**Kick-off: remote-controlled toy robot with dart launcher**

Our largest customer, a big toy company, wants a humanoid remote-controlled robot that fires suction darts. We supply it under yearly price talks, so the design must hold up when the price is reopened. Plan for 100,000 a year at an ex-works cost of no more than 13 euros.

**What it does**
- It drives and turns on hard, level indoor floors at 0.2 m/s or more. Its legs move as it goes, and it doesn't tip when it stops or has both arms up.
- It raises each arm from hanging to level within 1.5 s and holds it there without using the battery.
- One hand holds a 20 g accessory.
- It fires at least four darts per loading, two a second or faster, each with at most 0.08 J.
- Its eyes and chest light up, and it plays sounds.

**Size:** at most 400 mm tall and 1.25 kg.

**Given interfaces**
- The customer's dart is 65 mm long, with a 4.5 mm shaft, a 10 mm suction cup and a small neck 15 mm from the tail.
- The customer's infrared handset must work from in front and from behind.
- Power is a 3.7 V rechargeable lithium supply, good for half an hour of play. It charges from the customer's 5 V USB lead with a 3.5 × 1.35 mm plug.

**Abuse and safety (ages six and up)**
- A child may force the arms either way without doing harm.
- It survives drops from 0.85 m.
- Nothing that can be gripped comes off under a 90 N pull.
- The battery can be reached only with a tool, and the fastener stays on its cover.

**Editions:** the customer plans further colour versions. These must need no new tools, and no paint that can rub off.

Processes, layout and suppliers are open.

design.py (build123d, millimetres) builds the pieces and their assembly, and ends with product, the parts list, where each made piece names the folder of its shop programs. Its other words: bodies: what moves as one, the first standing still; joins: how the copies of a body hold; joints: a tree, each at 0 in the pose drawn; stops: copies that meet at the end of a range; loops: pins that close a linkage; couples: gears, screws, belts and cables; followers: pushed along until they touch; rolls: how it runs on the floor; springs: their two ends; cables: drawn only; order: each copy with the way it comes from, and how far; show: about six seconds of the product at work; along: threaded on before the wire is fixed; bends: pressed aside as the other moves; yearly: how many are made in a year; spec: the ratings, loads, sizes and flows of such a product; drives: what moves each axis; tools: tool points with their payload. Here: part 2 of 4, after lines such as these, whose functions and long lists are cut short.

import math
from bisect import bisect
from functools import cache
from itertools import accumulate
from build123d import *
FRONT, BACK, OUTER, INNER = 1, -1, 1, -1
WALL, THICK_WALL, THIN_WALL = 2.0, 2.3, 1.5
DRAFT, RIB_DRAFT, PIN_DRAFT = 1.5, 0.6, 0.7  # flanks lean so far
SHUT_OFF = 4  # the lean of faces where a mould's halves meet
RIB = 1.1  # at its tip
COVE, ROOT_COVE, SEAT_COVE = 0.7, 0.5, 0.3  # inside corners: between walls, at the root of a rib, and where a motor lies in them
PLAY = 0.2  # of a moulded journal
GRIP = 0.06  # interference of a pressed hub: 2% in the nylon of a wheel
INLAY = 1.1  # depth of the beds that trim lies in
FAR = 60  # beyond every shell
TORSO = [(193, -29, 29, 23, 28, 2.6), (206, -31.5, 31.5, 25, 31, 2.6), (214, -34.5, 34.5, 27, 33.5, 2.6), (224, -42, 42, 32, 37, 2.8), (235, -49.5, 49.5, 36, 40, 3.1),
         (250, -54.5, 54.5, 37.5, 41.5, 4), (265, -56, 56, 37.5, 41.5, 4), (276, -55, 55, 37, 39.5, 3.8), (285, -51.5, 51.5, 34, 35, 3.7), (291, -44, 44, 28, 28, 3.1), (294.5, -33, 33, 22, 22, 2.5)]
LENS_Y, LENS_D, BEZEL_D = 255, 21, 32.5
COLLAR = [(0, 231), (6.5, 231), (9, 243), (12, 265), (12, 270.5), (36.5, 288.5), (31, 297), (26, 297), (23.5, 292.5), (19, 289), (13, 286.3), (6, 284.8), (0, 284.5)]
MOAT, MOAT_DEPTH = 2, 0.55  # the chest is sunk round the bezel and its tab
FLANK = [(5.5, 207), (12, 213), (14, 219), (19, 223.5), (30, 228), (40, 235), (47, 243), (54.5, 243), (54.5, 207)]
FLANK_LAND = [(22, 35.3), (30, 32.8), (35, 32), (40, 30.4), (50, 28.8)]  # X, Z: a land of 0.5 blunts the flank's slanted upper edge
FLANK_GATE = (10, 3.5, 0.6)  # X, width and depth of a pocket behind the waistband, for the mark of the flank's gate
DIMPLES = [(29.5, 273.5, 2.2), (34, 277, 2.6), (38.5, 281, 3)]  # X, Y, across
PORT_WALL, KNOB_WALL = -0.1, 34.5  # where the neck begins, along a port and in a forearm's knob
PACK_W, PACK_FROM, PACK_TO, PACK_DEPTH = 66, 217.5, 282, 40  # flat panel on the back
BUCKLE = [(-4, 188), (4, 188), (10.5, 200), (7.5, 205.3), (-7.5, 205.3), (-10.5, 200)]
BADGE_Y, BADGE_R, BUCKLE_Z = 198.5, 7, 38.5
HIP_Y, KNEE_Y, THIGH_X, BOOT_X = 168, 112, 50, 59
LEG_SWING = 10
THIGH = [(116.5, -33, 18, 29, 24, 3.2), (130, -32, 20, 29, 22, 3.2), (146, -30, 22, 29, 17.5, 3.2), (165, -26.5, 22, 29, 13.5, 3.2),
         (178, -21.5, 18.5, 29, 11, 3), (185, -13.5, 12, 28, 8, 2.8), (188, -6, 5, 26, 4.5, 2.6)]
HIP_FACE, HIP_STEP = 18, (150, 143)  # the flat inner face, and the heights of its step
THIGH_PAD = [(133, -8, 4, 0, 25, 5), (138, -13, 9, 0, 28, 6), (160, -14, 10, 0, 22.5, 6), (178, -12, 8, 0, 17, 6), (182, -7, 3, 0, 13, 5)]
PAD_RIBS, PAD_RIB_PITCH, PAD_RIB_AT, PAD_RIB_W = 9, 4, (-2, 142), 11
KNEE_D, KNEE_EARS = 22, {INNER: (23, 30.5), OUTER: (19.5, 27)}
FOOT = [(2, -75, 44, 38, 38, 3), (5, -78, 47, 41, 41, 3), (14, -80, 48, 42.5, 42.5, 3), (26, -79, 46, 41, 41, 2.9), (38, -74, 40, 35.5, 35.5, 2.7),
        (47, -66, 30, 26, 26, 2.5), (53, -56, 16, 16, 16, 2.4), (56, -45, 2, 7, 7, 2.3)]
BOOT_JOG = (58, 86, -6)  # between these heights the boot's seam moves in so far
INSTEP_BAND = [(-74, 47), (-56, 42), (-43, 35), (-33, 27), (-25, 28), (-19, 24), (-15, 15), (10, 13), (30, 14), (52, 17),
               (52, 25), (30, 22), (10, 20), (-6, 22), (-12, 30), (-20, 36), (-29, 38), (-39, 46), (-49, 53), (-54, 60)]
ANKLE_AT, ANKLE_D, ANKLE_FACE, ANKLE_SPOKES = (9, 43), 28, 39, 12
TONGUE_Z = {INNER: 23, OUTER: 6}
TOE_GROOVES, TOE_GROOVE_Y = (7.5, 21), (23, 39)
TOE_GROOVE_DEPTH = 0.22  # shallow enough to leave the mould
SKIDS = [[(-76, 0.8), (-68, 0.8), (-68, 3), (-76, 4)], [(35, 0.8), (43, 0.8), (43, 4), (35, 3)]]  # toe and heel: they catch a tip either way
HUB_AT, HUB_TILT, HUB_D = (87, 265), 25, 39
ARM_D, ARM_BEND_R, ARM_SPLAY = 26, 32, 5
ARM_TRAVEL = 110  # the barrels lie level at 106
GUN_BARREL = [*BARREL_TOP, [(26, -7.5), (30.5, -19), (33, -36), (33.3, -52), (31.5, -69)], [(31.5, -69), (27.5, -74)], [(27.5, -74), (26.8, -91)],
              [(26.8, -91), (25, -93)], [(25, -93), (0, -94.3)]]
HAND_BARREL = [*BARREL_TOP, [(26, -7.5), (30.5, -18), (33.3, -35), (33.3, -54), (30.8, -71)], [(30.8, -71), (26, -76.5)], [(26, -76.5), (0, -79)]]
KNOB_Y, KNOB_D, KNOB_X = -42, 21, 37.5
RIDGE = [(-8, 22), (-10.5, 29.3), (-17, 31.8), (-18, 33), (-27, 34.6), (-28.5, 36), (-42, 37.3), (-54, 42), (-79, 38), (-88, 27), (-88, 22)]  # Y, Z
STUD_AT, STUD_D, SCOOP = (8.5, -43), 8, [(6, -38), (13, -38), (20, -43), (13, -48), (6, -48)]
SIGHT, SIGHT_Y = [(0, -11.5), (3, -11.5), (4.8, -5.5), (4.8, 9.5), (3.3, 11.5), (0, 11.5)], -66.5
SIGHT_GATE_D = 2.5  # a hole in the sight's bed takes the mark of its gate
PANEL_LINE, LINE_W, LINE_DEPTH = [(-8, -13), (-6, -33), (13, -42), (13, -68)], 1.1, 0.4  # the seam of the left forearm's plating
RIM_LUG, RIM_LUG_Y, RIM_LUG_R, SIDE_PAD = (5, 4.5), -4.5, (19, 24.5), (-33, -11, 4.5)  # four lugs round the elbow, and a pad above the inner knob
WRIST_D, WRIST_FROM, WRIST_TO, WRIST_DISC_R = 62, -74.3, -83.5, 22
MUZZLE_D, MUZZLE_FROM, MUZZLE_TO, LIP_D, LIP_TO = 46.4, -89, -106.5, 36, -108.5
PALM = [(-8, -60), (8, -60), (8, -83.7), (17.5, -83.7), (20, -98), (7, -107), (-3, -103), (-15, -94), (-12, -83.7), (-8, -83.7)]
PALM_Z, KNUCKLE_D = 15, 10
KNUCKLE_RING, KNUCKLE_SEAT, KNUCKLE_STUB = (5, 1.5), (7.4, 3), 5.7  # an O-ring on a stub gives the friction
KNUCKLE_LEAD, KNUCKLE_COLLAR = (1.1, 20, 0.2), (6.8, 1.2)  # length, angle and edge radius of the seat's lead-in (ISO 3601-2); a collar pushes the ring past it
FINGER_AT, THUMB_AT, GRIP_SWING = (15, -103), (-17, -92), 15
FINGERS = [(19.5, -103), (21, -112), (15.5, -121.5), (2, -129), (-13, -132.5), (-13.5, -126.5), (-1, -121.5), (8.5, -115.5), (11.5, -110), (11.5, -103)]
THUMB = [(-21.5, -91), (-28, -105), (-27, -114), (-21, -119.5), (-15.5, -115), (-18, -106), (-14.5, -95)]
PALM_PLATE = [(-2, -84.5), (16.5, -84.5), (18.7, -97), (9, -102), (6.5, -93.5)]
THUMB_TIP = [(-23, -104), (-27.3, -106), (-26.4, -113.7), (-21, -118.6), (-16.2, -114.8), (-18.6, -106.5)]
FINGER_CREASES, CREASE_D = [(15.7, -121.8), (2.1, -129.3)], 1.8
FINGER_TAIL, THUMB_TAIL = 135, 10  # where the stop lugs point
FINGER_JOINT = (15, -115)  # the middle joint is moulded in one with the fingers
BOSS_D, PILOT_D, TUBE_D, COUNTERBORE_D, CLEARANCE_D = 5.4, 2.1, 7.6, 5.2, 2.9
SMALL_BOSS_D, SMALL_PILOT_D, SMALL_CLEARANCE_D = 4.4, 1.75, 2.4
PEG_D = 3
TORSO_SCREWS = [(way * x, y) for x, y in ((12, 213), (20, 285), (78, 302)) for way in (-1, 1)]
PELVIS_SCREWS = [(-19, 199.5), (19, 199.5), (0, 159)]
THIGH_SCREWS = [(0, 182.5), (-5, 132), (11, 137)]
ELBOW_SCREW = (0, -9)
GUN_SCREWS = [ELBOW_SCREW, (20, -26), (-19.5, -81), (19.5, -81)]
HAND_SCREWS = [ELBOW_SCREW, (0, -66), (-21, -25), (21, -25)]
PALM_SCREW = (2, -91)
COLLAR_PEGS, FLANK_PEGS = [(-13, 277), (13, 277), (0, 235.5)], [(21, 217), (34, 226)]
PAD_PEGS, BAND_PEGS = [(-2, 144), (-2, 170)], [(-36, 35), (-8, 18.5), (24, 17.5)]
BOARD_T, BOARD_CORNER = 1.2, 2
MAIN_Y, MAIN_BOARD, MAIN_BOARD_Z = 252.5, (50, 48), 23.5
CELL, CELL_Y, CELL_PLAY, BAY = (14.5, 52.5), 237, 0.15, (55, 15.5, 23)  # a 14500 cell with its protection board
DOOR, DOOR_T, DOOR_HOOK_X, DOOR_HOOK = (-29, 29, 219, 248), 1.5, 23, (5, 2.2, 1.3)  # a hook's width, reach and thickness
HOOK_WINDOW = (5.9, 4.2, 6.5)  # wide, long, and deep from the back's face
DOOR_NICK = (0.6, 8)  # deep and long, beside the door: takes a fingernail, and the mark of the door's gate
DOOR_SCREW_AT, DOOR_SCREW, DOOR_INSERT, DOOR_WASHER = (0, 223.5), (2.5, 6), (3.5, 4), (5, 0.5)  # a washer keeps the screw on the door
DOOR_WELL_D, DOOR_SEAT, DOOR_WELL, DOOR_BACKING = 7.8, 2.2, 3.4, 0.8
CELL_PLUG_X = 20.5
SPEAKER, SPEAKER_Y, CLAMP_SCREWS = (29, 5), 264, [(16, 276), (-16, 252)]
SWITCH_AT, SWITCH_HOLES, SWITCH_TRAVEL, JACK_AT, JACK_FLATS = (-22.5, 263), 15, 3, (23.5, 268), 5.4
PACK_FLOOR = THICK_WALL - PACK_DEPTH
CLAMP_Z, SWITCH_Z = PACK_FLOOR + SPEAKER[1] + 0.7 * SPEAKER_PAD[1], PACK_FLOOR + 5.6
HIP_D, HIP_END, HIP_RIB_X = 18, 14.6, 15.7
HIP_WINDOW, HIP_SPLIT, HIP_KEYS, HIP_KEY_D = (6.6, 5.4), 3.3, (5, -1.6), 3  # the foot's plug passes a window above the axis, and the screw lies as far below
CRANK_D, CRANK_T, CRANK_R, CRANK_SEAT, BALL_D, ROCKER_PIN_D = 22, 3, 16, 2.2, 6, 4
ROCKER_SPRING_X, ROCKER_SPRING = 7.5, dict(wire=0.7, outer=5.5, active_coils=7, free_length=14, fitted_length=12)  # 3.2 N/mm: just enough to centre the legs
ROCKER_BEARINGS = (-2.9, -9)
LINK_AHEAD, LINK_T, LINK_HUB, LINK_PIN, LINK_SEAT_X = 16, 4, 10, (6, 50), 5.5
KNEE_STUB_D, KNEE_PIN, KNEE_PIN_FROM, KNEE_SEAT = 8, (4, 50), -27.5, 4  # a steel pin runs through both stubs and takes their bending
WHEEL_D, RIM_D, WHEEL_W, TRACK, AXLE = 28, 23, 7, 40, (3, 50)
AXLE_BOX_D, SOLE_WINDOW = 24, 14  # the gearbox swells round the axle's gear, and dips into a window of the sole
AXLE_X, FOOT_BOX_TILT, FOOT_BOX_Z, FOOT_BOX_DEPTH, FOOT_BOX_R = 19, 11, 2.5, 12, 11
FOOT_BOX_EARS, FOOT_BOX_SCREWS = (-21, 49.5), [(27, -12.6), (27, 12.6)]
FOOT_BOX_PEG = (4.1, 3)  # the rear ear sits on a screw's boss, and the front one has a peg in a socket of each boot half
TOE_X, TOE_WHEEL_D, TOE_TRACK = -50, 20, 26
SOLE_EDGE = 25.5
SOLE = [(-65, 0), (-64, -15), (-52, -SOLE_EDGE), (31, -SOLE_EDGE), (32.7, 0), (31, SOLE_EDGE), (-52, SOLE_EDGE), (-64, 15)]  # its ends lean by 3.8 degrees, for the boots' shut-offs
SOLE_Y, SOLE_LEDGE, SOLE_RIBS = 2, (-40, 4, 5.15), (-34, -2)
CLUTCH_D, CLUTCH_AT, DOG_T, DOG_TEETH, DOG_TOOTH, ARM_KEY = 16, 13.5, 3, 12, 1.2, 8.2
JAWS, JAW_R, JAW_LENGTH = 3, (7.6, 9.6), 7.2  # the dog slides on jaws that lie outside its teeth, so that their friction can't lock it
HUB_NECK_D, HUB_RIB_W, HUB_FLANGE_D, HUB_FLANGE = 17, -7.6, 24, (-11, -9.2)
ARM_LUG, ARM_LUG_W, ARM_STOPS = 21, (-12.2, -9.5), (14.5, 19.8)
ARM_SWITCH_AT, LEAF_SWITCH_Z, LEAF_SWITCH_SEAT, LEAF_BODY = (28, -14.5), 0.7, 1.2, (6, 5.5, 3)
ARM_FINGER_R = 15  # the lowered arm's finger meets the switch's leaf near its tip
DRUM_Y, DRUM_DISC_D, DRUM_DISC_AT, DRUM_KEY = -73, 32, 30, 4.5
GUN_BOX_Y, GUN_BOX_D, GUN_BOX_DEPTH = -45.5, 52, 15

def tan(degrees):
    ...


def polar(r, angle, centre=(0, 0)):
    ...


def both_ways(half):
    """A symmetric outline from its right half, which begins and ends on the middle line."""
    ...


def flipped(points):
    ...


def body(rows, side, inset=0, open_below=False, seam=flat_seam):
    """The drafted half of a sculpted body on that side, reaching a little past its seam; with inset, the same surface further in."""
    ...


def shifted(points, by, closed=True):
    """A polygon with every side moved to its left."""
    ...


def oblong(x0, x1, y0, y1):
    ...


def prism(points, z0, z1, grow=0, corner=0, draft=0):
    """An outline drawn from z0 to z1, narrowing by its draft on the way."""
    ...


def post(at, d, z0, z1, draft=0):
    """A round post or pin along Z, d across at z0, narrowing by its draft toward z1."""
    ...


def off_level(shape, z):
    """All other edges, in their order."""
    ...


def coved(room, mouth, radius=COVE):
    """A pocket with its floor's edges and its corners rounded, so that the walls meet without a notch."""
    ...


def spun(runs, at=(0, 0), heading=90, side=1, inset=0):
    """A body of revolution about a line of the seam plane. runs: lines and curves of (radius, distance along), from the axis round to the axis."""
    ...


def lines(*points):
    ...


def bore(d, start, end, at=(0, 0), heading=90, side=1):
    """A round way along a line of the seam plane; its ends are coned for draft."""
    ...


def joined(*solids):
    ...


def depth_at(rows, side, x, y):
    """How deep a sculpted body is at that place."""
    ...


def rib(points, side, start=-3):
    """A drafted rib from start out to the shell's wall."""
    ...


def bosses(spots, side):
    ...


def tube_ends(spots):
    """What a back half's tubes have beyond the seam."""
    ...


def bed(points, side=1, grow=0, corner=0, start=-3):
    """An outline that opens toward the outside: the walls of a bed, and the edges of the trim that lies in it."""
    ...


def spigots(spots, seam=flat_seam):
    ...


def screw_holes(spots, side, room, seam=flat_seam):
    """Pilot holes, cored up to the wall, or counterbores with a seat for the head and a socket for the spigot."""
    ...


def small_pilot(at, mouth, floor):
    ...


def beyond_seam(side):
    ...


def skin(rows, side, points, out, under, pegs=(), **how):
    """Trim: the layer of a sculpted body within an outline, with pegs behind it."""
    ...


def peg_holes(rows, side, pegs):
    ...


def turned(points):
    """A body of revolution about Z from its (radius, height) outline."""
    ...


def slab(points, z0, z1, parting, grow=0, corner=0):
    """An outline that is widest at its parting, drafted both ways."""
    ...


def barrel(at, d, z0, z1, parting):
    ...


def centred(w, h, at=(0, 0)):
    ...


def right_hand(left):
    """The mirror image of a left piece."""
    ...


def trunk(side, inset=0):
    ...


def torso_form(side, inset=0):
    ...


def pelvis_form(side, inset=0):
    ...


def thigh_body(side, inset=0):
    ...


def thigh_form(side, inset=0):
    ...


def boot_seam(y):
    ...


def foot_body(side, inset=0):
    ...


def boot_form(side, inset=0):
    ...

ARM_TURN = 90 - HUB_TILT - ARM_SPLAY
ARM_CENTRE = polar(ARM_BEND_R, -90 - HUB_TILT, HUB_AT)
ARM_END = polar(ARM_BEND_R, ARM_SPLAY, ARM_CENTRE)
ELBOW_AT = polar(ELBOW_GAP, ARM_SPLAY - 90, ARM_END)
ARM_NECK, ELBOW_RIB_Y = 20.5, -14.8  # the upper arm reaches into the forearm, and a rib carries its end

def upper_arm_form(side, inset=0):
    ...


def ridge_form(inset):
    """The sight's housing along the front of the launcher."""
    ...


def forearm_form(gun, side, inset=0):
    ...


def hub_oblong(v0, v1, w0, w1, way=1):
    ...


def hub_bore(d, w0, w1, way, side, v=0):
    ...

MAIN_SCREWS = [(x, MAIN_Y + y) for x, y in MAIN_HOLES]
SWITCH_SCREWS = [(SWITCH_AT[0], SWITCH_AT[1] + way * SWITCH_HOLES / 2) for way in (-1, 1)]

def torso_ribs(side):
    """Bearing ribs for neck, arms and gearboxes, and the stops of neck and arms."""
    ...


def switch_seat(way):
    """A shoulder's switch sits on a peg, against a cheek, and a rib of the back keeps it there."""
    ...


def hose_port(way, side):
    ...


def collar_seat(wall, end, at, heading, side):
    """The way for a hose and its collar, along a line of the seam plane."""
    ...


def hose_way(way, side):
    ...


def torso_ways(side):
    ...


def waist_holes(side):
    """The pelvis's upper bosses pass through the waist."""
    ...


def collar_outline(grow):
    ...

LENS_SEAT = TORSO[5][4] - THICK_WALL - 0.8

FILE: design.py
def make_chest():
    room = torso_form(FRONT, THICK_WALL)
    dimples = [post((x, y), d, depth_at(TORSO, FRONT, x, y) - 3.5, depth_at(TORSO, FRONT, x, y) + 3, -12) for x, y, d in DIMPLES]
    gates = [bed(centred(FLANK_GATE[1], 2 * FLANK_GATE[2], (way * FLANK_GATE[0], FLANK[0][1]))) for way in (-1, 1)]
    beds = joined(collar_outline(0), bed(FLANK), bed(flipped(FLANK)), *gates, *dimples).cut(trunk(FRONT, INLAY))
    moat = joined(bed(both_ways(COLLAR[:3] + [(0, COLLAR[2][1])]), FRONT, MOAT - 0.5, start=30), post((0, LENS_Y), BEZEL_D + 2 * MOAT, 30, FAR, -RIB_DRAFT)).cut(trunk(FRONT, MOAT_DEPTH))
    board_bosses = [post(at, SMALL_BOSS_D, MAIN_BOARD_Z + BOARD_T, FAR, -0.5) for at in MAIN_SCREWS]
    with BuildPart() as part:
        add(torso_form(FRONT))
        add(moat, mode=Mode.SUBTRACT)
        add(beds, mode=Mode.SUBTRACT)
        add(room.cut(*bosses(TORSO_SCREWS, FRONT), *torso_ribs(FRONT), *board_bosses, post((0, LENS_Y), LENS_D + 5, LENS_SEAT, FAR)), mode=Mode.SUBTRACT)
        add([beyond_seam(FRONT), *torso_ways(FRONT), *waist_holes(FRONT), post((0, LENS_Y), LENS_D, 30, FAR)], mode=Mode.SUBTRACT)
        add([*spigots(TORSO_SCREWS), *switch_seat(-1), *switch_seat(1)])
        add([*screw_holes(TORSO_SCREWS, FRONT, room), *peg_holes(TORSO, FRONT, COLLAR_PEGS + FLANK_PEGS + flipped(FLANK_PEGS)),
             *(small_pilot(at, MAIN_BOARD_Z, depth_at(TORSO, FRONT, *at) - 3) for at in MAIN_SCREWS)], mode=Mode.SUBTRACT)
    return part.part


def cell_bay(grow):
    return prism(centred(*BAY[:2], (0, CELL_Y)), -PACK_DEPTH - 1 + 2 * bool(grow), grow - BAY[2], grow + 0.3, 1.5 + grow, 1)


INSERT_Z = DOOR_WELL + DOOR_WASHER[1] - PACK_DEPTH


def door_pocket(grow=0):
    """Takes the door's well, and behind it the brass insert."""
    return joined(post(DOOR_SCREW_AT, DOOR_WELL_D + 0.8 + 2 * grow, INSERT_Z + grow, -FAR, -1),
                  post(DOOR_SCREW_AT, DOOR_INSERT[0] - 0.05 + 2 * grow, INSERT_Z + DOOR_INSERT[1] + 0.8 + grow, -FAR))


def hook_windows():
    """Pass the door's hooks through the floor of its recess; their sides lean for the shut-off."""
    wide, long, deep = HOOK_WINDOW
    return [prism(centred(wide, long, (way * DOOR_HOOK_X, DOOR[3] + PLAY - long / 2)), DOOR_T - PACK_DEPTH, deep - PACK_DEPTH, draft=SHUT_OFF) for way in (-1, 1)]


def make_back():
    room = torso_form(BACK, THICK_WALL)
    inside = [*(post(at, SMALL_BOSS_D, z, -FAR, -0.5) for spots, z in ((CLAMP_SCREWS, CLAMP_Z), (SWITCH_SCREWS, SWITCH_Z)) for at in spots),
              post(DOOR_SCREW_AT, DOOR_WELL_D + 4, INSERT_Z + THIN_WALL, -FAR, -1), prism(centred(6.8, 10, DOOR_SCREW_AT), INSERT_Z + DOOR_INSERT[1] + 2.2, -FAR, draft=-1),
              cell_bay(THIN_WALL), prism(oblong(*DOOR), PACK_FLOOR - 1, PACK_FLOOR + DOOR_BACKING, 0.8),
              post((0, SPEAKER_Y), SPEAKER[0] + 2.6, PACK_FLOOR + 2.5, -FAR).cut(post((0, SPEAKER_Y), SPEAKER[0] + PLAY, 0, PACK_FLOOR))]
    with BuildPart() as part:
        add(torso_form(BACK))
        add([hose_port(way, BACK) for way in (-1, 1)])
        add(room.cut(*bosses(TORSO_SCREWS, BACK), *torso_ribs(BACK), *inside), mode=Mode.SUBTRACT)
        add([beyond_seam(BACK), *torso_ways(BACK), *waist_holes(BACK)], mode=Mode.SUBTRACT)
        add(tube_ends(TORSO_SCREWS))
        add(screw_holes(TORSO_SCREWS, BACK, room), mode=Mode.SUBTRACT)
        add([cell_bay(0), prism(oblong(*DOOR), -FAR, DOOR_T - PACK_DEPTH, 0.2, 2)], mode=Mode.SUBTRACT)
        add(prism(centred(4, DOOR_NICK[1], (DOOR[1] + DOOR_NICK[0] - 2, CELL_Y)), DOOR_T - PACK_DEPTH, -FAR, corner=1, draft=-DRAFT), mode=Mode.SUBTRACT)
        add([door_pocket(), *(small_pilot(at, CLAMP_Z + 0.5, 1 - PACK_DEPTH) for at in CLAMP_SCREWS + SWITCH_SCREWS)], mode=Mode.SUBTRACT)
        add(hook_windows(), mode=Mode.SUBTRACT)
        with BuildSketch(Plane.XY.offset(-BAY[2] + 3)):
            with Locations((CELL_PLUG_X, CELL_Y)):
                Rectangle(7, 11)  # the cell's in-line plug is drawn out through here
        extrude(amount=-5, mode=Mode.SUBTRACT)
        with BuildSketch(Plane.XY.offset(PACK_FLOOR + 1)):
            with Locations((0, SPEAKER_Y)):
                Circle(1)
                with PolarLocations(5, 6):
                    Circle(1)
                with PolarLocations(10, 12):
                    Circle(1)
            with Locations(SWITCH_AT):
                Rectangle(3.4, 3 + SWITCH_TRAVEL + 0.1)
        extrude(amount=-5, mode=Mode.SUBTRACT)
        with BuildSketch(Plane.XY.offset(PACK_FLOOR + 1)):
            with Locations(JACK_AT):
                Circle(3.1)
                Rectangle(JACK_FLATS + 0.15, 7, mode=Mode.INTERSECT)  # keys the jack
        extrude(amount=-5, mode=Mode.SUBTRACT)
    return part.part


def make_collar_trim():
    with BuildPart() as part:
        add(skin(TORSO, FRONT, collar_outline(-0.15), -0.3, INLAY - 0.05, COLLAR_PEGS, open_below=True))
        add(Pos(0, LENS_Y) * turned([(0, LENS_SEAT + 2.6), (BEZEL_D / 2 - 1, LENS_SEAT + 2.6), (BEZEL_D / 2 - 3.5, LENS_SEAT + 4.8), (0, LENS_SEAT + 4.8)]))
        add(Pos(0, LENS_Y) * turned([(0, 30), (LENS_D / 2 + 0.1, 30), (LENS_D / 2 + 0.1, LENS_SEAT + 3.4), (LENS_D / 2 + 2.5, LENS_SEAT + 5.8), (0, LENS_SEAT + 5.8)]), mode=Mode.SUBTRACT)
    return part.part


@cache
def make_left_flank():
    with BuildPart() as part:
        add(skin(TORSO, FRONT, bed(FLANK, FRONT, -0.15), -0.1, INLAY - 0.05, FLANK_PEGS, open_below=True))
        add(hose_port(1, FRONT).cut(trunk(FRONT, 0.5)))
        add([beyond_seam(FRONT), hose_way(1, FRONT)], mode=Mode.SUBTRACT)
        add(Plane.XZ * prism([*FLANK_LAND, (FLANK_LAND[-1][0], FAR), (FLANK_LAND[0][0], FAR)], -FLANK[0][1], -LENS_Y), mode=Mode.SUBTRACT)
    return part.part


def make_right_flank():
    return right_hand(make_left_flank())


def make_core_lens():
    r = (LENS_D - PLAY) / 2
    with BuildPart() as part:
        with BuildSketch(Plane.XZ):
            with BuildLine():
                Polyline((r - 0.1, 3), (r, 2.6), (r, 0), (r + 1.8, 0), (r + 1.8, -1.2), (r - 1.4, -1.2), (r - 1.5, 1.7))
                ThreePointArc((r - 1.5, 1.7), (5.3, 3.3), (1.5, 4))
                Polyline((1.5, 4), (0, 4), (0, 5.5), (1.5, 5.5))
                ThreePointArc((1.5, 5.5), (6, 4.8), (r - 0.1, 3))
            make_face()
        revolve(axis=Axis.Z)
    return part.part


def make_cell_door():
    """Z = 0 is its outer face. It hooks in at the top, and its screw lies sunk in a well."""
    (wide, reach, thick), top, under = DOOR_HOOK, DOOR[3], THICK_WALL + DOOR_BACKING + 0.05
    hook = [(-thick, DOOR_T), (0, DOOR_T), (0, under), (reach - 0.8, under), (reach, under + 0.3), (reach, under + thick), (-thick, under + thick)]
    with BuildPart() as part:
        add(prism(oblong(*DOOR), 0, DOOR_T, 0, 1.8))
        add([prism(centred(1.2, BAY[1] - 1, (x, CELL_Y)), DOOR_T, PACK_DEPTH - BAY[2] - CELL[0] - 2 * CELL_PLAY) for x in (-15, 15)])
        add([Plane.YZ * prism([(top + y, z) for y, z in hook], x - wide / 2, x + wide / 2) for x in (-DOOR_HOOK_X, DOOR_HOOK_X)])
        add(post(DOOR_SCREW_AT, DOOR_WELL_D, DOOR_T, DOOR_WELL, 2))
        add([post(DOOR_SCREW_AT, 5.4, -1, DOOR_SEAT), post(DOOR_SCREW_AT, CLEARANCE_D, 0, FAR)], mode=Mode.SUBTRACT)
    return part.part


def make_speaker_clamp():
    span = math.dist(*CLAMP_SCREWS)
    with BuildPart() as part:
        with BuildSketch():
            SlotCenterToCenter(span, 6.5)
            with Locations((-span / 2, 0), (span / 2, 0)):
                Circle(SMALL_CLEARANCE_D / 2, mode=Mode.SUBTRACT)
        extrude(amount=2)
    return part.part


# ---------------------------------------------------------------- pelvis

ROCKER_Y = HIP_Y + CRANK_R
CRANK_X = HIP_END - CRANK_T / 2
ROCKER_W = BALL_D + 8
ROCKER_SEAT = -ROCKER_W / 2 - ROCKER_SPRING["fitted_length"]


def link_seat():
    """A slot with a round bottom for the links' pins; it flares toward the seam."""
    r = LINK_PIN[0] / 2 + 0.05
    flare = [(HIP_Y + y, z) for y, z in ((-r - 1.2, 0), (r + 1.2, 0), (r, LINK_AHEAD - 1), (r, LINK_AHEAD), (-r, LINK_AHEAD), (-r, LINK_AHEAD - 1))]
    return Plane.YZ * joined(prism(flare, -34, 34), post((HIP_Y, LINK_AHEAD), 2 * r, -34, 34))


def pelvis_ways(side):
    ways = [bore(d, way * x0, way * x1, (0, HIP_Y), 0, side) for way in (-1, 1) for d, x0, x1 in ((HIP_D - PLAY, 14, 18), (HIP_D + PLAY, 24, 34))]
    ways += [bore(ROCKER_PIN_D + PLAY, ROCKER_Y + ROCKER_BEARINGS[1] - 3, ROCKER_Y, side=side),
             trunk(side, -0.2) & prism(oblong(-40, 40, 202.5, 210), -FAR, FAR).cut(*bosses(PELVIS_SCREWS[:2], side))]
    return ways + [link_seat()] if side == FRONT else ways


def pelvis_ribs(side):
    """The rocker drops into the front half from above, and a rib of the back half keeps it down."""
    ribs = [rib(centred(RIB + 0.2, 25, (way * HIP_RIB_X, HIP_Y)), side) for way in (-1, 1)]
    ribs += [rib(centred(8, 1.4, (0, ROCKER_Y + y)), side) for y in ROCKER_BEARINGS]
    if side == FRONT:
        return ribs + [rib(centred(RIB + 0.4, LINK_PIN[0] + 5, (way * LINK_SEAT_X, HIP_Y)), side, LINK_AHEAD - 3) for way in (-1, 1)]
    for way in (-1, 1):
        ribs += [rib(centred(1.5, 6, (way * ROCKER_SPRING_X, ROCKER_Y)), side, -ROCKER_SEAT), rib(centred(1.3, 3.4, (way * ROCKER_SPRING_X, ROCKER_Y)), side, -ROCKER_SEAT - 2.5)]
    return ribs + [rib(centred(8, 1.4, (0, ROCKER_Y - ROCKER_BEARINGS[0])), side), pin_finger()]


def pin_finger():
    """Keeps the links' pins in their seats."""
    return rib(centred(2 * LINK_SEAT_X + 2, 1.4, (0, HIP_Y)), BACK, LINK_PIN[0] / 2 + 0.1 - LINK_AHEAD)


def badge_outline():
    return [polar(BADGE_R, angle, (0, BADGE_Y)) for angle in (30, 150, 270)]


def make_pelvis_front():
    room = pelvis_form(FRONT, WALL)
    with BuildPart() as part:
        add(pelvis_form(FRONT))
        add(room.cut(*bosses(PELVIS_SCREWS, FRONT), *pelvis_ribs(FRONT)), mode=Mode.SUBTRACT)
        add([beyond_seam(FRONT), *pelvis_ways(FRONT)], mode=Mode.SUBTRACT)
        add(spigots(PELVIS_SCREWS))
        add(prism(BUCKLE, BUCKLE_Z - LINE_DEPTH, FAR, -0.8, 3.4).cut(prism(BUCKLE, 30, FAR, -1.8, 2.4)), mode=Mode.SUBTRACT)
        add([*screw_holes(PELVIS_SCREWS, FRONT, room), prism(badge_outline(), BUCKLE_Z - 0.6, FAR, 0.9, 1.8), post((0, BADGE_Y), PEG_D, 33, FAR)], mode=Mode.SUBTRACT)
    return part.part


def make_pelvis_back():
    room = pelvis_form(BACK, WALL)
    with BuildPart() as part:
        add(pelvis_form(BACK))
        add(room.cut(*bosses(PELVIS_SCREWS, BACK), *pelvis_ribs(BACK)), mode=Mode.SUBTRACT)
        add([beyond_seam(BACK), *pelvis_ways(BACK)], mode=Mode.SUBTRACT)
        add([pin_finger().cut(beyond_seam(FRONT)), *tube_ends(PELVIS_SCREWS)])
        add(screw_holes(PELVIS_SCREWS, BACK, room), mode=Mode.SUBTRACT)
    return part.part


def make_badge():
    with BuildPart() as part:
        add(Pos(0, -BADGE_Y) * prism(badge_outline(), 0, 1.5, 0, 0.9))
        add(post((0, 0), PEG_D - PLAY / 2, 0, -2.5))
        with BuildSketch(Plane.XY.offset(1.5)):
            with PolarLocations(1.9, 3, 30):
                Rectangle(4.4, 1)
        extrude(amount=-0.4, mode=Mode.SUBTRACT)
    return part.part


# ---------------------------------------------------------------- legs

KNEE = (0, KNEE_Y)
HIP, HIP_SCREW = (0, HIP_Y), (0, HIP_Y - HIP_SPLIT)
LINK_PIVOT = (-LINK_AHEAD, KNEE_Y)
LINK_Z = BOOT_JOG[2] - PLAY - LINK_T  # in the boot's frame
HIP_JOURNAL_END = HIP_END - THIGH_X


def knee_ear(side):
    """The round ear that hangs below a thigh, and its hollow."""
    near, far = KNEE_EARS[side]
    return post(KNEE, KNEE_D, side * near, side * far, 2), post(KNEE, KNEE_D - 3.6, side * (near - 2), side * (far - THICK_WALL), 2)


def link_slot():
    """The link's pin passes through the thigh here, led in by a chamfer; the slot's ends are the hip's stops."""
    with BuildPart() as slot:
        with BuildSketch(Plane.XY.offset(WALL - 0.8 - HIP_FACE)) as shape:
            with BuildLine(mode=Mode.PRIVATE) as path:
                CenterArc(HIP, LINK_AHEAD, 180 - LEG_SWING, 2 * LEG_SWING)
            SlotArc(path.edge(), LINK_PIN[0] + 0.15)
        extrude(amount=-3)
        extrude(shape.sketch, amount=1.2, taper=-35)
    return slot.part


@cache
def thigh_half(side):
    room = thigh_form(side, WALL)
    ear, hollow = knee_ear(side)
    far = KNEE_EARS[side][1]
    tongue = TONGUE_Z[side] - side * (THIGH_X - BOOT_X)
    floor = KNEE_PIN_FROM + KNEE_PIN[1] * (side > 0) + side * PLAY
    land = floor - side * KNEE_SEAT
    with BuildPart() as part:
        add(thigh_form(side))
        add(room.cut(*bosses(THIGH_SCREWS, side)), mode=Mode.SUBTRACT)
        add(ear)
        add([beyond_seam(side), hollow], mode=Mode.SUBTRACT)
        add([post(KNEE, KNEE_STUB_D + 2, side * (far - 1), side * (tongue + 0.3), PIN_DRAFT), post(KNEE, KNEE_STUB_D + 0.06, side * (tongue + 1), side * (tongue - 3), 1)])
        add([post(KNEE, KNEE_PIN[0] + 0.02, floor, land), post(KNEE, KNEE_PIN[0] + 0.02, land, 0, -RIB_DRAFT), post(KNEE, PEG_D - 0.05, floor, side * FAR, -PIN_DRAFT)], mode=Mode.SUBTRACT)
        if side == OUTER:
            add(spigots(THIGH_SCREWS))
            add([post(KNEE, KNEE_D - 5, far - 1, FAR), *peg_holes(THIGH, OUTER, PAD_PEGS)], mode=Mode.SUBTRACT)
        else:
            add(post(KNEE, KNEE_D - 7, 0.7 - far, -FAR).cut(post(KNEE, KNEE_D - 14, 0, -FAR)), mode=Mode.SUBTRACT)
            add(post(HIP, HIP_D, 1 - HIP_FACE, HIP_JOURNAL_END, PIN_DRAFT))
            add(post(HIP, HIP_D - 3.4, 3 - HIP_FACE, HIP_JOURNAL_END + 1.8, PIN_DRAFT).cut(post(HIP_SCREW, 5.1, HIP_JOURNAL_END, HIP_JOURNAL_END + 7, 1)), mode=Mode.SUBTRACT)
            add([post((way * HIP_KEYS[0], HIP_Y + HIP_KEYS[1]), HIP_KEY_D, HIP_JOURNAL_END - 1, HIP_JOURNAL_END + 2.5, -RIB_DRAFT) for way in (-1, 1)], mode=Mode.SUBTRACT)
            add(prism(centred(*HIP_WINDOW, (0, HIP_Y + HIP_SPLIT)), HIP_JOURNAL_END - 1, HIP_JOURNAL_END + 2.5, corner=0.6), mode=Mode.SUBTRACT)
            add([post(HIP_SCREW, PILOT_D + 0.05, HIP_JOURNAL_END - 1, HIP_JOURNAL_END + 8, 0.5), link_slot()], mode=Mode.SUBTRACT)
        add(screw_holes(THIGH_SCREWS, side, room), mode=Mode.SUBTRACT)
    return part.part


def make_left_thigh_outer():
    return thigh_half(OUTER)


def make_left_thigh_inner():
    return thigh_half(INNER)


def make_right_thigh_outer():
    return right_hand(thigh_half(OUTER))


def make_right_thigh_inner():
    return right_hand(thigh_half(INNER))


@cache
def make_left_thigh_pad():
    pegs = [post(at, PEG_D - PLAY, depth_at(THIGH, OUTER, *at) - 3.2, depth_at(THIGH_PAD, OUTER, *at) - 0.8, -PIN_DRAFT) for at in PAD_PEGS]
    grooves = [bed(centred(PAD_RIB_W, LINE_W, (PAD_RIB_AT[0], PAD_RIB_AT[1] + k * PAD_RIB_PITCH)), start=10) for k in range(PAD_RIBS)]
    with BuildPart() as part:
        add(body(THIGH_PAD, OUTER))
        add(joined(*grooves).cut(body(THIGH_PAD, OUTER, LINE_DEPTH)), mode=Mode.SUBTRACT)
        add([body(THIGH_PAD, OUTER, THIN_WALL), thigh_body(OUTER, -0.05), beyond_seam(OUTER)], mode=Mode.SUBTRACT)
        add(pegs)
    return part.part


def make_right_thigh_pad():
    return right_hand(make_left_thigh_pad())


def cap(d, spokes=0):
    """A round cap with a sunk ring and a peg; Z = 0 is its bed."""
    r = d / 2
    with BuildPart() as part:
        with BuildSketch(Plane.XZ):
            Polygon((0, -3), (PEG_D / 2 - 0.3, -3), ((PEG_D - PLAY / 2) / 2, -2.6), ((PEG_D - PLAY / 2) / 2, 0), (r, 0), (r, 1.1), (r - 0.5, 1.5), (0.7 * r, 1.5), (0.65 * r, 1),
                    (0.4 * r, 1), (0.35 * r, 1.5), (0, 1.5), align=None)
        revolve(axis=Axis.Z)
        if spokes:
            with BuildSketch(Plane.XY.offset(1)):
                with PolarLocations(0.53 * r, spokes):
                    Rectangle(0.4 * r, 1)
            extrude(amount=0.4)
    return part.part


def make_knee_cap():
    return cap(KNEE_D - 5.3)


def make_ankle_cap():
    return cap(ANKLE_D - 4.3, ANKLE_SPOKES)


AXLE_AT = (AXLE_X, WHEEL_D / 2)
TOE_AT = (TOE_X, TOE_WHEEL_D / 2)
FOOT_BOX_MOUNTS = [polar(x, 180 - FOOT_BOX_TILT, AXLE_AT) for x in FOOT_BOX_EARS]
BOOT_SCREWS = [(-72, 12), FOOT_BOX_MOUNTS[0], (-36.5, 57), (14, 78), LINK_PIVOT]


def past_boot_seam(side, by=0):
    low, high, jog = BOOT_JOG
    return Plane.YZ * prism([(-20, by), (low, by), (high, jog + by), (140, jog + by), (140, -side * FAR), (-20, -side * FAR)], -100, 100)

def boot_ways(side):
    ways = [Plane.XZ * prism(SOLE, 1, -5.2, 0.15), prism(oblong(3.5, 8.5, 116, 125), BOOT_JOG[2] - 2.5, BOOT_JOG[2] + 2.5)]
    if side == INNER:
        ways.append(prism(oblong(-LINK_AHEAD - 6, -LINK_AHEAD + 6, 116, 125), LINK_Z - PLAY, 0, draft=-SHUT_OFF))
    return ways


def ankle_seams(side):
    """A level line runs over an ankle's boss, ahead and behind."""
    r, drop = ANKLE_D / 2 - LINE_DEPTH, 7
    layer = Pos(ANKLE_AT) * Rot(0, 0, 90) * turned([(x, side * (ANKLE_FACE - z)) for x, z in ((r - 0.5, -1), (r + 6, -1), (r + 6, drop), (r + drop / 2, drop))])
    return (layer & bed(centred(60, LINE_W, ANKLE_AT), side, start=30)).solids()


@cache
def boot_half(side):
    room = boot_form(side, THICK_WALL)
    inside = [post(TOE_AT, 6.5, side * (TOE_TRACK + WHEEL_W + 0.6) / 2, side * FAR, -0.5), *(rib(oblong(x - 0.7, x + 0.7, SOLE_LEDGE[2] + 1.5, 11), side, 24) for x in SOLE_RIBS)]
    inside.append(rib(centred(1.3, 15, LINK_PIVOT), side, BOOT_JOG[2] + 0.1 if side == OUTER else PLAY - LINK_Z))
    mount, mouth = FOOT_BOX_MOUNTS[1], FOOT_BOX_Z + 0.1 if side == OUTER else 0
    inside.append(post(mount, FOOT_BOX_PEG[0] + 2.2, mouth, side * FAR, -0.5).cut(post(mount, FOOT_BOX_PEG[0] + 0.15, mouth, side * FAR, 0.5)))
    if side == OUTER:
        inside += [rib(centred(TUBE_D + 0.6, 1.2, FOOT_BOX_MOUNTS[0]), side, FOOT_BOX_Z + 0.1)]
    else:
        inside += [rib(oblong(FOOT_BOX_MOUNTS[0][0] - 2, FOOT_BOX_MOUNTS[0][0] + 2, SOLE_Y, FOOT_BOX_MOUNTS[0][1]), side)]
    with BuildPart() as part:
        add(boot_form(side))
        add([prism(skid, -side, side * 2.5, corner=0.8) for skid in SKIDS])
        add(room.cut(*bosses(BOOT_SCREWS, side), *inside), mode=Mode.SUBTRACT)
        add([past_boot_seam(side), *boot_ways(side)], mode=Mode.SUBTRACT)
        add(post(KNEE, KNEE_STUB_D + PLAY, side * (TONGUE_Z[side] - 4), side * (TONGUE_Z[side] + 1)), mode=Mode.SUBTRACT)
        add([post(TOE_AT, AXLE[0] + 0.15, side * (AXLE[1] / 2 + 0.3), 0, -0.5), *peg_holes(FOOT, side, BAND_PEGS)], mode=Mode.SUBTRACT)
        add(post(TOE_AT, AXLE[0] - 0.6, side * AXLE[1] / 2, side * (depth_at(FOOT, side, *TOE_AT) - 3), PIN_DRAFT), mode=Mode.SUBTRACT)
        if side == OUTER:
            add(spigots(BOOT_SCREWS, boot_seam))
            add([post(ANKLE_AT, ANKLE_D - 4, ANKLE_FACE - 1.1, FAR), post(ANKLE_AT, PEG_D, 30, FAR)], mode=Mode.SUBTRACT)
        else:
            add(post(ANKLE_AT, ANKLE_D - 6, 1 - ANKLE_FACE, -FAR, -20).cut(post(ANKLE_AT, ANKLE_D - 14, 1.1 - ANKLE_FACE, -FAR, 10)), mode=Mode.SUBTRACT)
        add([*screw_holes(BOOT_SCREWS, side, room, boot_seam), *ankle_seams(side)], mode=Mode.SUBTRACT)
        grooves = [Plane.YZ * prism(centred(TOE_GROOVE_Y[1] - TOE_GROOVE_Y[0], 4, (sum(TOE_GROOVE_Y) / 2, side * z)), -100, -50, corner=1.9) for z in TOE_GROOVES]
        add(joined(*grooves).cut(foot_body(side, TOE_GROOVE_DEPTH)), mode=Mode.SUBTRACT)
    return part.part


def make_left_boot_outer():
    return boot_half(OUTER)


def make_left_boot_inner():
    return boot_half(INNER)


def make_right_boot_outer():
    return right_hand(boot_half(OUTER))


def make_right_boot_inner():
    return right_hand(boot_half(INNER))


@cache
def make_left_instep_band():
    """Lies on the left of either boot."""
    # a band is two halves that meet at the boot's seam
    with BuildPart() as part:
        add(skin(FOOT, OUTER, bed(INSTEP_BAND, OUTER, -0.42, start=0), -0.1, INLAY - 0.05, BAND_PEGS))
    return part.part


def make_right_instep_band():
    return right_hand(make_left_instep_band())


def make_sole():
    """Z = 0 is its underside."""
    start, end, high = SOLE_LEDGE
    under, top = high - SOLE_Y, high - SOLE_Y + 1.3
    ledge = [(-1.5, THIN_WALL), (0, THIN_WALL), (0.04, under), (2.5, under), (2.45, top), (-1.4, top)]
    with BuildPart() as part:
        add(prism(SOLE, THIN_WALL, 0, draft=2))
        for way in (-1, 1):
            add(Plane.YZ * prism([(way * (SOLE_EDGE + y), z) for y, z in ledge], start, end))
        with BuildSketch():
            with Locations((AXLE_X, 0)):
                Rectangle(SOLE_WINDOW, TRACK)
            with Locations((AXLE_X, -TRACK / 2), (AXLE_X, TRACK / 2)):
                Rectangle(20.5, WHEEL_W + 1)
            with Locations((TOE_X, -TOE_TRACK / 2), (TOE_X, TOE_TRACK / 2)):
                Rectangle(17, WHEEL_W + 1)
        extrude(amount=THIN_WALL, mode=Mode.SUBTRACT)
    return part.part


def make_leg_link():
    """Its pin is pressed into the long hub."""
    length = HIP_Y - KNEE_Y
    with BuildPart() as part:
        add(slab(oblong(-3, 3, 0, length), 0, LINK_T, LINK_T / 2))
        add([barrel((0, 0), TUBE_D + 4, 0, LINK_T, LINK_T / 2), barrel((0, length), LINK_PIN[0] + 5, LINK_T - LINK_HUB, LINK_T, LINK_T / 2)])
        add([*(post((0, 0), TUBE_D + 0.45, LINK_T / 2, end, -RIB_DRAFT) for end in (0, LINK_T)), post((0, length), LINK_PIN[0] - GRIP, -FAR, FAR)], mode=Mode.SUBTRACT)
    return part.part


def make_hip_crank():
    """Z = 0 lies on the journal's end; the finger points along X. Two pegs key it, and the foot's plug passes its window."""
    finger = [(CRANK_D / 2 - 2, 4.5), (CRANK_R - 2.6, 2.2), (CRANK_R, 2.2)]
    with BuildPart() as part:
        Cylinder(CRANK_D / 2, CRANK_T, align=(Align.CENTER, Align.CENTER, Align.MIN))
        add(prism(finger + [(x, -y) for x, y in finger[::-1]], 0, CRANK_T))
        add(Pos(CRANK_R, 0, CRANK_T / 2) * Sphere(BALL_D / 2, mode=Mode.PRIVATE) & post((CRANK_R, 0), 2 * BALL_D, 0, CRANK_T))
        add([post((HIP_KEYS[1], way * HIP_KEYS[0]), HIP_KEY_D - 0.1, 0, -1.6) for way in (-1, 1)])
        add([post((-HIP_SPLIT, 0), CLEARANCE_D, -1, 5), post((-HIP_SPLIT, 0), COUNTERBORE_D, CRANK_SEAT, 5), prism(centred(*HIP_WINDOW[::-1], (HIP_SPLIT, 0)), -1, 5, corner=0.6)], mode=Mode.SUBTRACT)
    return part.part


def make_rocker():
    half, gap = CRANK_X + 1.6, (BALL_D + 0.1) / 2
    with BuildPart() as part:
        add(slab(centred(2 * half, ROCKER_W), -1.8, 1.8, 0))
        for way in (-1, 1):
            add([prism(oblong(way * (CRANK_X - 2.4), way * (half + 1), -gap, gap), 0, z, draft=-RIB_DRAFT) for z in (-2, 2)], mode=Mode.SUBTRACT)
            add(bore(2.8, 0, ROCKER_W / 2 + 2.5, (way * ROCKER_SPRING_X, 0)))
        add(post((0, 0), ROCKER_PIN_D + 0.08, 0, ROCKER_BEARINGS[1] - 1.5, 0.5))
    return part.part


# ---------------------------------------------------------------- arms

UPPER_ARM_SCREW = polar(ARM_BEND_R, 90 - HUB_TILT - ARM_TURN / 2, ARM_CENTRE)
ELBOW_PIN = polar(-ELBOW_SCREW[1], ARM_SPLAY - 90, ELBOW_AT)
HUB_PLANE = Plane((*HUB_AT, 0), x_dir=(0, 0, -1), z_dir=(*polar(1, -HUB_TILT), 0))  # Z along the shoulder's axis, Y above it


def arm_socket():
    """Takes the square end of the arm shaft, corner to the seam."""
    return HUB_PLANE * prism([polar((ARM_KEY + 0.1) / math.sqrt(2), a) for a in (0, 90, 180, 270)], HUB_FLANGE[0] - 2, -2)


def arm_lug():
    """A sector behind the seam, which meets the chest's ribs at both ends of the travel, and the finger that works the switch."""
    (low, high), inner, edge = ARM_LUG_W, CLUTCH_D / 2 - 0.5, ARM_TRAVEL - 90
    disc = spun(lines((0, low - 1.2), (ARM_LUG, low), (ARM_LUG, high), (0, high + 0.7)), HUB_AT, -HUB_TILT, FRONT)
    sector = HUB_PLANE * prism([(0, 0), polar(FAR, edge), polar(FAR, 95)], -20, 0).cut(post((0, 0), 2 * inner, -30, 1))
    return joined((disc & sector).solid(), prism(hub_oblong(inner + 3.1, ARM_FINGER_R, ARM_SWITCH_AT[1] - 1.5, low + 1), 0.5, -2.5, draft=1))


@cache
def upper_arm_half(side):
    room = upper_arm_form(side, THIN_WALL + 0.2)
    low, high = HUB_FLANGE
    with BuildPart() as part:
        add(upper_arm_form(side))
        add(spun(lines((0, low - 0.7), (HUB_FLANGE_D / 2, low + 0.5), (HUB_FLANGE_D / 2, high), (HUB_NECK_D / 2, high + 0.4), (HUB_NECK_D / 2, -5), (0, -5)), HUB_AT, -HUB_TILT, side))
        if side == BACK:
            add(arm_lug())
            add(hub_bore(2 * JAW_R[1] + 0.8, ARM_LUG_W[0] - 3, low + 0.2, 1, side), mode=Mode.SUBTRACT)
        add(room.cut(*bosses([UPPER_ARM_SCREW], side)), mode=Mode.SUBTRACT)
        add(bed([polar(x, ARM_SPLAY, polar(y, ARM_SPLAY - 90, ARM_END)) for x, y in oblong(-20, 20, ARM_NECK - 0.3, 30)], side), mode=Mode.SUBTRACT)
        add([beyond_seam(side), arm_socket(), post(ELBOW_PIN, (BOSS_D if side > 0 else TUBE_D) + 0.3, 0, side * FAR, -0.5)], mode=Mode.SUBTRACT)
        if side == FRONT:
            add(spigots([UPPER_ARM_SCREW]))
        add(screw_holes([UPPER_ARM_SCREW], side, room), mode=Mode.SUBTRACT)
    return part.part


def make_left_upper_arm_front():
    return upper_arm_half(FRONT)


def make_left_upper_arm_back():
    return upper_arm_half(BACK)


def make_right_upper_arm_front():
    return right_hand(upper_arm_half(FRONT))


def make_right_upper_arm_back():
    return right_hand(upper_arm_half(BACK))


SIGHT_TILT = math.degrees(math.atan2(RIDGE[-4][1] - RIDGE[-3][1], RIDGE[-4][0] - RIDGE[-3][0]))
SIGHT_BED = Pos(0, SIGHT_Y, RIDGE[-4][1] + (SIGHT_Y - RIDGE[-4][0]) * tan(SIGHT_TILT) - 0.9) * Rot(SIGHT_TILT, 0, 0)
GUN_BOX_KEY = (GUN_BOX_D / 2 + 2.5, 4)


def forearm_ways(gun, side):
    ways = [bore(ARM_D + PLAY, -4, 2, side=side), collar_seat(KNOB_WALL, KNOB_X + 3, (0, KNOB_Y), 180 if gun else 0, side)]
    ways += [Pos(0, 0, -0.3 * side) * bore(KNOB_D - 7, way * (KNOB_X - 0.7), way * 40, (0, KNOB_Y), 0, side) for way in (-1, 1)]
    if not gun:
        return ways + [prism(centred(2 * PALM[1][0] + PLAY, 6, (0, WRIST_FROM)), side * (PALM_Z + 0.15), -side, draft=-SHUT_OFF)]
    lid = GUN_BOX_Y - GUN_BOX_DEPTH - THIN_WALL
    return ways + [bore(MUZZLE_D + PLAY, MUZZLE_FROM, -96, side=side), bore(MUZZLE_D - 6, MUZZLE_FROM + 4, MUZZLE_FROM, side=side),
                   bore(GUN_BOX_D - 2.4, GUN_BOX_Y + 5, lid - 4, side=side), bore(GUN_BOX_D + PLAY, GUN_BOX_Y + 1, lid + 1, side=side),
                   prism(oblong(0, GUN_BOX_KEY[0] + PLAY, GUN_BOX_Y + 1, lid + 1), -GUN_BOX_KEY[1] / 2 - 0.1, GUN_BOX_KEY[1] / 2 + 0.1)]


def gun_ribs(side):
    """The gearbox lies between the first and the third; the fourth holds the muzzle's flanges."""
    lid = GUN_BOX_Y - GUN_BOX_DEPTH - THIN_WALL
    return [rib(centred(w, RIB, (0, y)), side) for w, y in ((40, GUN_BOX_Y + THIN_WALL + 1), (80, GUN_BOX_Y - 7), (40, lid - 1), (26, MUZZLE_FROM + 2.3))]


def ribbed(room, ribs, side):
    """The bays that ribs leave of a half shell's room, with the ribs' roots rounded."""
    mouth = -side * 2
    bays = room.cut(Pos(0, 0, mouth) * beyond_seam(side), *ribs).solids()
    on_rib = lambda edge: any(all(plate.distance_to(edge @ t) < 1e-3 for t in (0, 0.5, 1)) for plate in ribs)
    return [bay.fillet(ROOT_COVE, off_level(bay, mouth).filter_by(on_rib)) for bay in bays]


@cache
def forearm_half(gun, side):
    room = forearm_form(gun, side, WALL)
    screws, shape, inward = (GUN_SCREWS, GUN_BARREL, 1) if gun else (HAND_SCREWS, HAND_BARREL, -1)
    ribs = [rib(centred(80, RIB, (0, ELBOW_RIB_Y)), side), *(gun_ribs(side) if gun else ())]
    with BuildPart() as part:
        add(forearm_form(gun, side))
        if side == FRONT and gun:
            add([bed(scoop, corner=2, start=20).cut(spun(shape, inset=2 * LINE_DEPTH), ridge_form(0)) for scoop in (SCOOP, flipped(SCOOP))], mode=Mode.SUBTRACT)
            add([post((way * STUD_AT[0], STUD_AT[1]), STUD_D, 29, 35.8, 10) for way in (-1, 1)])
        elif side == FRONT:
            line = shifted(PANEL_LINE, LINE_W / 2, closed=False) + shifted(PANEL_LINE, -LINE_W / 2, closed=False)[::-1]
            add(bed(line, start=24).cut(spun(shape, inset=LINE_DEPTH)), mode=Mode.SUBTRACT)
        add(prism(centred(*RIM_LUG, (0, RIM_LUG_Y)), side * RIM_LUG_R[0], side * RIM_LUG_R[1], corner=0.8, draft=3))
        add([prism(centred(RIM_LUG_R[1] - RIM_LUG_R[0], RIM_LUG[1], (way * sum(RIM_LUG_R) / 2, RIM_LUG_Y)), 0, side * RIM_LUG[0] / 2, corner=0.8, draft=3) for way in (-1, 1)])
        add(spun(shape, side=side, inset=-0.8) & prism(oblong(inward * 20, inward * 40, *SIDE_PAD[:2]), -side, side * SIDE_PAD[2], draft=10))
        add(joined(bore(ARM_D + PLAY, ELBOW_RIB_Y - 3, ELBOW_RIB_Y + 3, side=side), *ribbed(room, ribs, side)).cut(*bosses(screws, side)), mode=Mode.SUBTRACT)
        add([beyond_seam(side), *forearm_ways(gun, side)], mode=Mode.SUBTRACT)
        add(spigots(screws) if side == FRONT else tube_ends(screws))
        if side == FRONT and gun:
            add([SIGHT_BED * prism(both_ways(SIGHT), 0, 3, 0.1, draft=-7), post((0, SIGHT_Y), SIGHT_GATE_D, SIGHT_BED.position.Z - 3, FAR, -RIB_DRAFT)], mode=Mode.SUBTRACT)
        add(screw_holes(screws, side, room), mode=Mode.SUBTRACT)
    return part.part


def make_launcher_front():
    return forearm_half(True, FRONT)


def make_launcher_back():
    return forearm_half(True, BACK)


def make_forearm_front():
    return forearm_half(False, FRONT)


def make_forearm_back():
    return forearm_half(False, BACK)


def make_sight():
    with BuildPart() as part:
        add(prism(both_ways(SIGHT), 0, 1.4, draft=10))
    return part.part


def make_muzzle_ring():
    """Z runs toward the muzzle, from the flange."""
    r, length, lip = MUZZLE_D / 2, MUZZLE_FROM - MUZZLE_TO, LIP_D / 2 + 0.1
    with BuildPart() as part:
        with BuildSketch(Plane.XZ):
            with BuildLine():
                Polyline((r - 0.2, length - 7), (r, 1.4), (r + 1, 1.4), (r + 1, 0), (r - 1.6, 0), (r - 1.8, length - 7))
                ThreePointArc((r - 1.8, length - 7), (r - 2.3, length - 4.2), (r - 3.6, length - 1.6))
                Polyline((r - 3.6, length - 1.6), (lip, length - 1.6), (lip, length), (r - 2.7, length))
                ThreePointArc((r - 2.7, length), (r - 0.9, length - 3.3), (r - 0.2, length - 7))
            make_face()
        revolve(axis=Axis.Z)
    return part.part


def make_muzzle_bush():
    """The drum's front bearing; it shows as the lip of the muzzle."""
    r, length, disc = LIP_D / 2, MUZZLE_FROM - LIP_TO, MUZZLE_FROM - DRUM_Y + DRUM_DISC_AT + 2.3
    with BuildPart() as part:
        with BuildSketch(Plane.XZ):
            Polygon((r + 0.2, 0), (MUZZLE_D / 2 + 1, 0), (MUZZLE_D / 2 + 1, -1.4), (DRUM_DISC_D / 2 + 0.4, -1.4), (DRUM_DISC_D / 2 + 0.15, disc), (r - 3.3, disc),
                    (r - 3.3, length - 0.6), (r - 2.7, length), (r - 0.8, length), (r - 0.05, length - 0.8), align=None)
            fillet(vertices().sort_by_distance((r, 0, 0))[0], COVE)
        revolve(axis=Axis.Z)
    return part.part


def make_wrist_ring():
    """Z runs toward the hand, from the rim."""
    r, high = WRIST_D / 2, WRIST_FROM - WRIST_TO
    with BuildPart() as part:
        with BuildSketch(Plane.XZ):
            with BuildLine():
                Polyline((r - 4, high), (WRIST_DISC_R + 1.6, high), (WRIST_DISC_R + 1.3, high - 0.5), (WRIST_DISC_R + 0.3, high - 0.5), (WRIST_DISC_R, high), (0, high), (0, high - 1.8),
                         (r - 4.6, high - 1.8), (r - 2.7, high - 4), (r - 2.5, 0), (r - 0.9, 0), (r, 1.5), (r - 0.1, high - 4))
                ThreePointArc((r - 0.1, high - 4), (r - 1.25, high - 1.2), (r - 4, high))
            make_face()
        revolve(axis=Axis.Z)
        with BuildSketch():
            Rectangle(2 * PALM[1][0] + PLAY, 2 * PALM_Z + PLAY)
        extrude(amount=high, mode=Mode.SUBTRACT)
    return part.part


# ---------------------------------------------------------------- hand

KNUCKLES = [(FINGER_AT, FINGER_TAIL), (THUMB_AT, THUMB_TAIL)]
FINGER_Z = PALM_Z - WALL - PLAY
KNUCKLE_RING_Z = (PALM_Z - WALL - KNUCKLE_COLLAR[1] + FINGER_Z - KNUCKLE_SEAT[1]) / 2
TAIL, TAIL_W = KNUCKLE_D / 2 + 2.6, 2.4


def tail(at, angle):
    """The stop lug behind a knuckle."""
    return [polar(w, angle + 90, polar(r, angle, at)) for r, w in oblong(0, TAIL, -TAIL_W / 2, TAIL_W / 2)]


def palm_half(side):
    under, face = side * (PALM_Z - WALL), side * PALM_Z
    with BuildPart() as part:
        add(prism(PALM, under, 0, draft=RIB_DRAFT))
        add([post(at, KNUCKLE_D + 0.6, under, -side, -RIB_DRAFT) for at, _ in KNUCKLES], mode=Mode.SUBTRACT)
        add(coved(prism(PALM, under, -side, -1.7, draft=-RIB_DRAFT).cut(*(post(at, KNUCKLE_D + 3.8, face, -side * 2, RIB_DRAFT) for at, _ in KNUCKLES)), -side), mode=Mode.SUBTRACT)
        for at, angle in KNUCKLES:
            gap = [polar(TAIL_W / 2, angle - GRIP_SWING - 90, at), polar(TAIL_W / 2, angle - GRIP_SWING - 90, polar(TAIL + 1, angle - GRIP_SWING, at)),
                   polar(TAIL_W / 2, angle + GRIP_SWING + 90, polar(TAIL + 1, angle + GRIP_SWING, at)), polar(TAIL_W / 2, angle + GRIP_SWING + 90, at)]
            add(prism(gap, under, -side, -0.1, draft=-RIB_DRAFT), mode=Mode.SUBTRACT)
        add(prism(PALM, under, face, draft=12))
        if side == FRONT:
            add(prism(PALM_PLATE, face, face + 0.8, draft=40))
        add([post(at, KNUCKLE_D + 1.5, under, side * (PALM_Z + 0.6), 12) for at, _ in KNUCKLES])
        add([post(at, 6, face, side * (PALM_Z + 1.8), 25) for at, _ in KNUCKLES])
        add(post(PALM_SCREW, BOSS_D + 0.2 if side > 0 else TUBE_D + 0.2, under, 0, 0.5))
        if side == FRONT:
            add([*spigots([PALM_SCREW]), *(post(at, KNUCKLE_COLLAR[0], under, under - KNUCKLE_COLLAR[1], 1) for at, _ in KNUCKLES)])
        add([post(at, KNUCKLE_RING[0] + 0.05, under, under - side * KNUCKLE_STUB, 1) for at, _ in KNUCKLES])
        add([post(at, 2, side * (PALM_Z - 0.3), 0, -1) for at, _ in KNUCKLES], mode=Mode.SUBTRACT)
        add([post(HAND_SCREWS[1], (BOSS_D if side > 0 else TUBE_D) + 0.5, side * 5, side * FAR, -0.5), *screw_holes([PALM_SCREW], side, prism(PALM, 0, under))], mode=Mode.SUBTRACT)
    return part.part


def make_palm_front():
    return palm_half(FRONT)


def make_palm_back():
    return palm_half(BACK)


def digit_core(points, at, back):
    """Cores a finger out from behind."""
    return coved(prism(points, back - 1, FINGER_Z - 1.8, -1.7, draft=0.5).cut(post(at, KNUCKLE_D + 0.4, FINGER_Z, -FAR, 0.5)), back - 1)


def knuckle_hole(at):
    """Runs on the palm's stubs; a cone leads the O-ring into the seat in front, which squeezes it by 20%."""
    r, floor, (lead, angle, edge) = KNUCKLE_SEAT[0] / 2, FINGER_Z - KNUCKLE_SEAT[1], KNUCKLE_LEAD
    mouth = r + lead * tan(angle)
    with BuildPart() as seat:
        with BuildSketch(Plane.XZ):
            Polygon((0, floor), (r, floor), (r, FINGER_Z - lead), (mouth, FINGER_Z), (mouth + 2 * edge, FINGER_Z), (mouth + 2 * edge, FINGER_Z + 1), (0, FINGER_Z + 1), align=None)
            fillet([v for v in vertices() if v.Y > floor + edge and edge < v.X < mouth + edge], edge)
        revolve(axis=Axis.Z)
    return joined(*(post(at, KNUCKLE_RING[0] - 0.05, 0, way * FAR, -PIN_DRAFT) for way in (-1, 1)), Pos(at) * seat.part.solid())


def make_fingers():
    third = FINGER_Z / 3
    with BuildPart() as part:
        add(slab(FINGERS, -FINGER_Z, FINGER_Z, 0, corner=2))
        add(slab(FINGERS, -third, third, 0, 0.5, 2.5) & prism(oblong(-20, 30, -140, FINGER_AT[1] - 8), -FAR, FAR))
        add([barrel(FINGER_AT, KNUCKLE_D, -FINGER_Z, FINGER_Z, 0), slab(tail(FINGER_AT, FINGER_TAIL), -FINGER_Z, FINGER_Z, 0)])
        add([post(FINGER_JOINT, 7, FINGER_Z, FINGER_Z + 0.6, 20), post(FINGER_JOINT, 3.5, FINGER_Z, FINGER_Z + 1.2, 20)])
        add([digit_core(FINGERS, FINGER_AT, -FINGER_Z), knuckle_hole(FINGER_AT)], mode=Mode.SUBTRACT)
        add([post(at, CREASE_D, 0, way * FAR, -RIB_DRAFT) for at in FINGER_CREASES for way in (-1, 1)], mode=Mode.SUBTRACT)
    return part.part


def make_thumb():
    with BuildPart() as part:
        add([slab(THUMB, -3, FINGER_Z, 0, corner=1.5), prism(THUMB_TIP, FINGER_Z, FINGER_Z + 0.8, draft=35)])
        add([barrel(THUMB_AT, KNUCKLE_D, -FINGER_Z, FINGER_Z, 0), slab(tail(THUMB_AT, THUMB_TAIL), -FINGER_Z, FINGER_Z, 0)])
        add([digit_core(THUMB, THUMB_AT, -3), knuckle_hole(THUMB_AT)], mode=Mode.SUBTRACT)
    return part.part
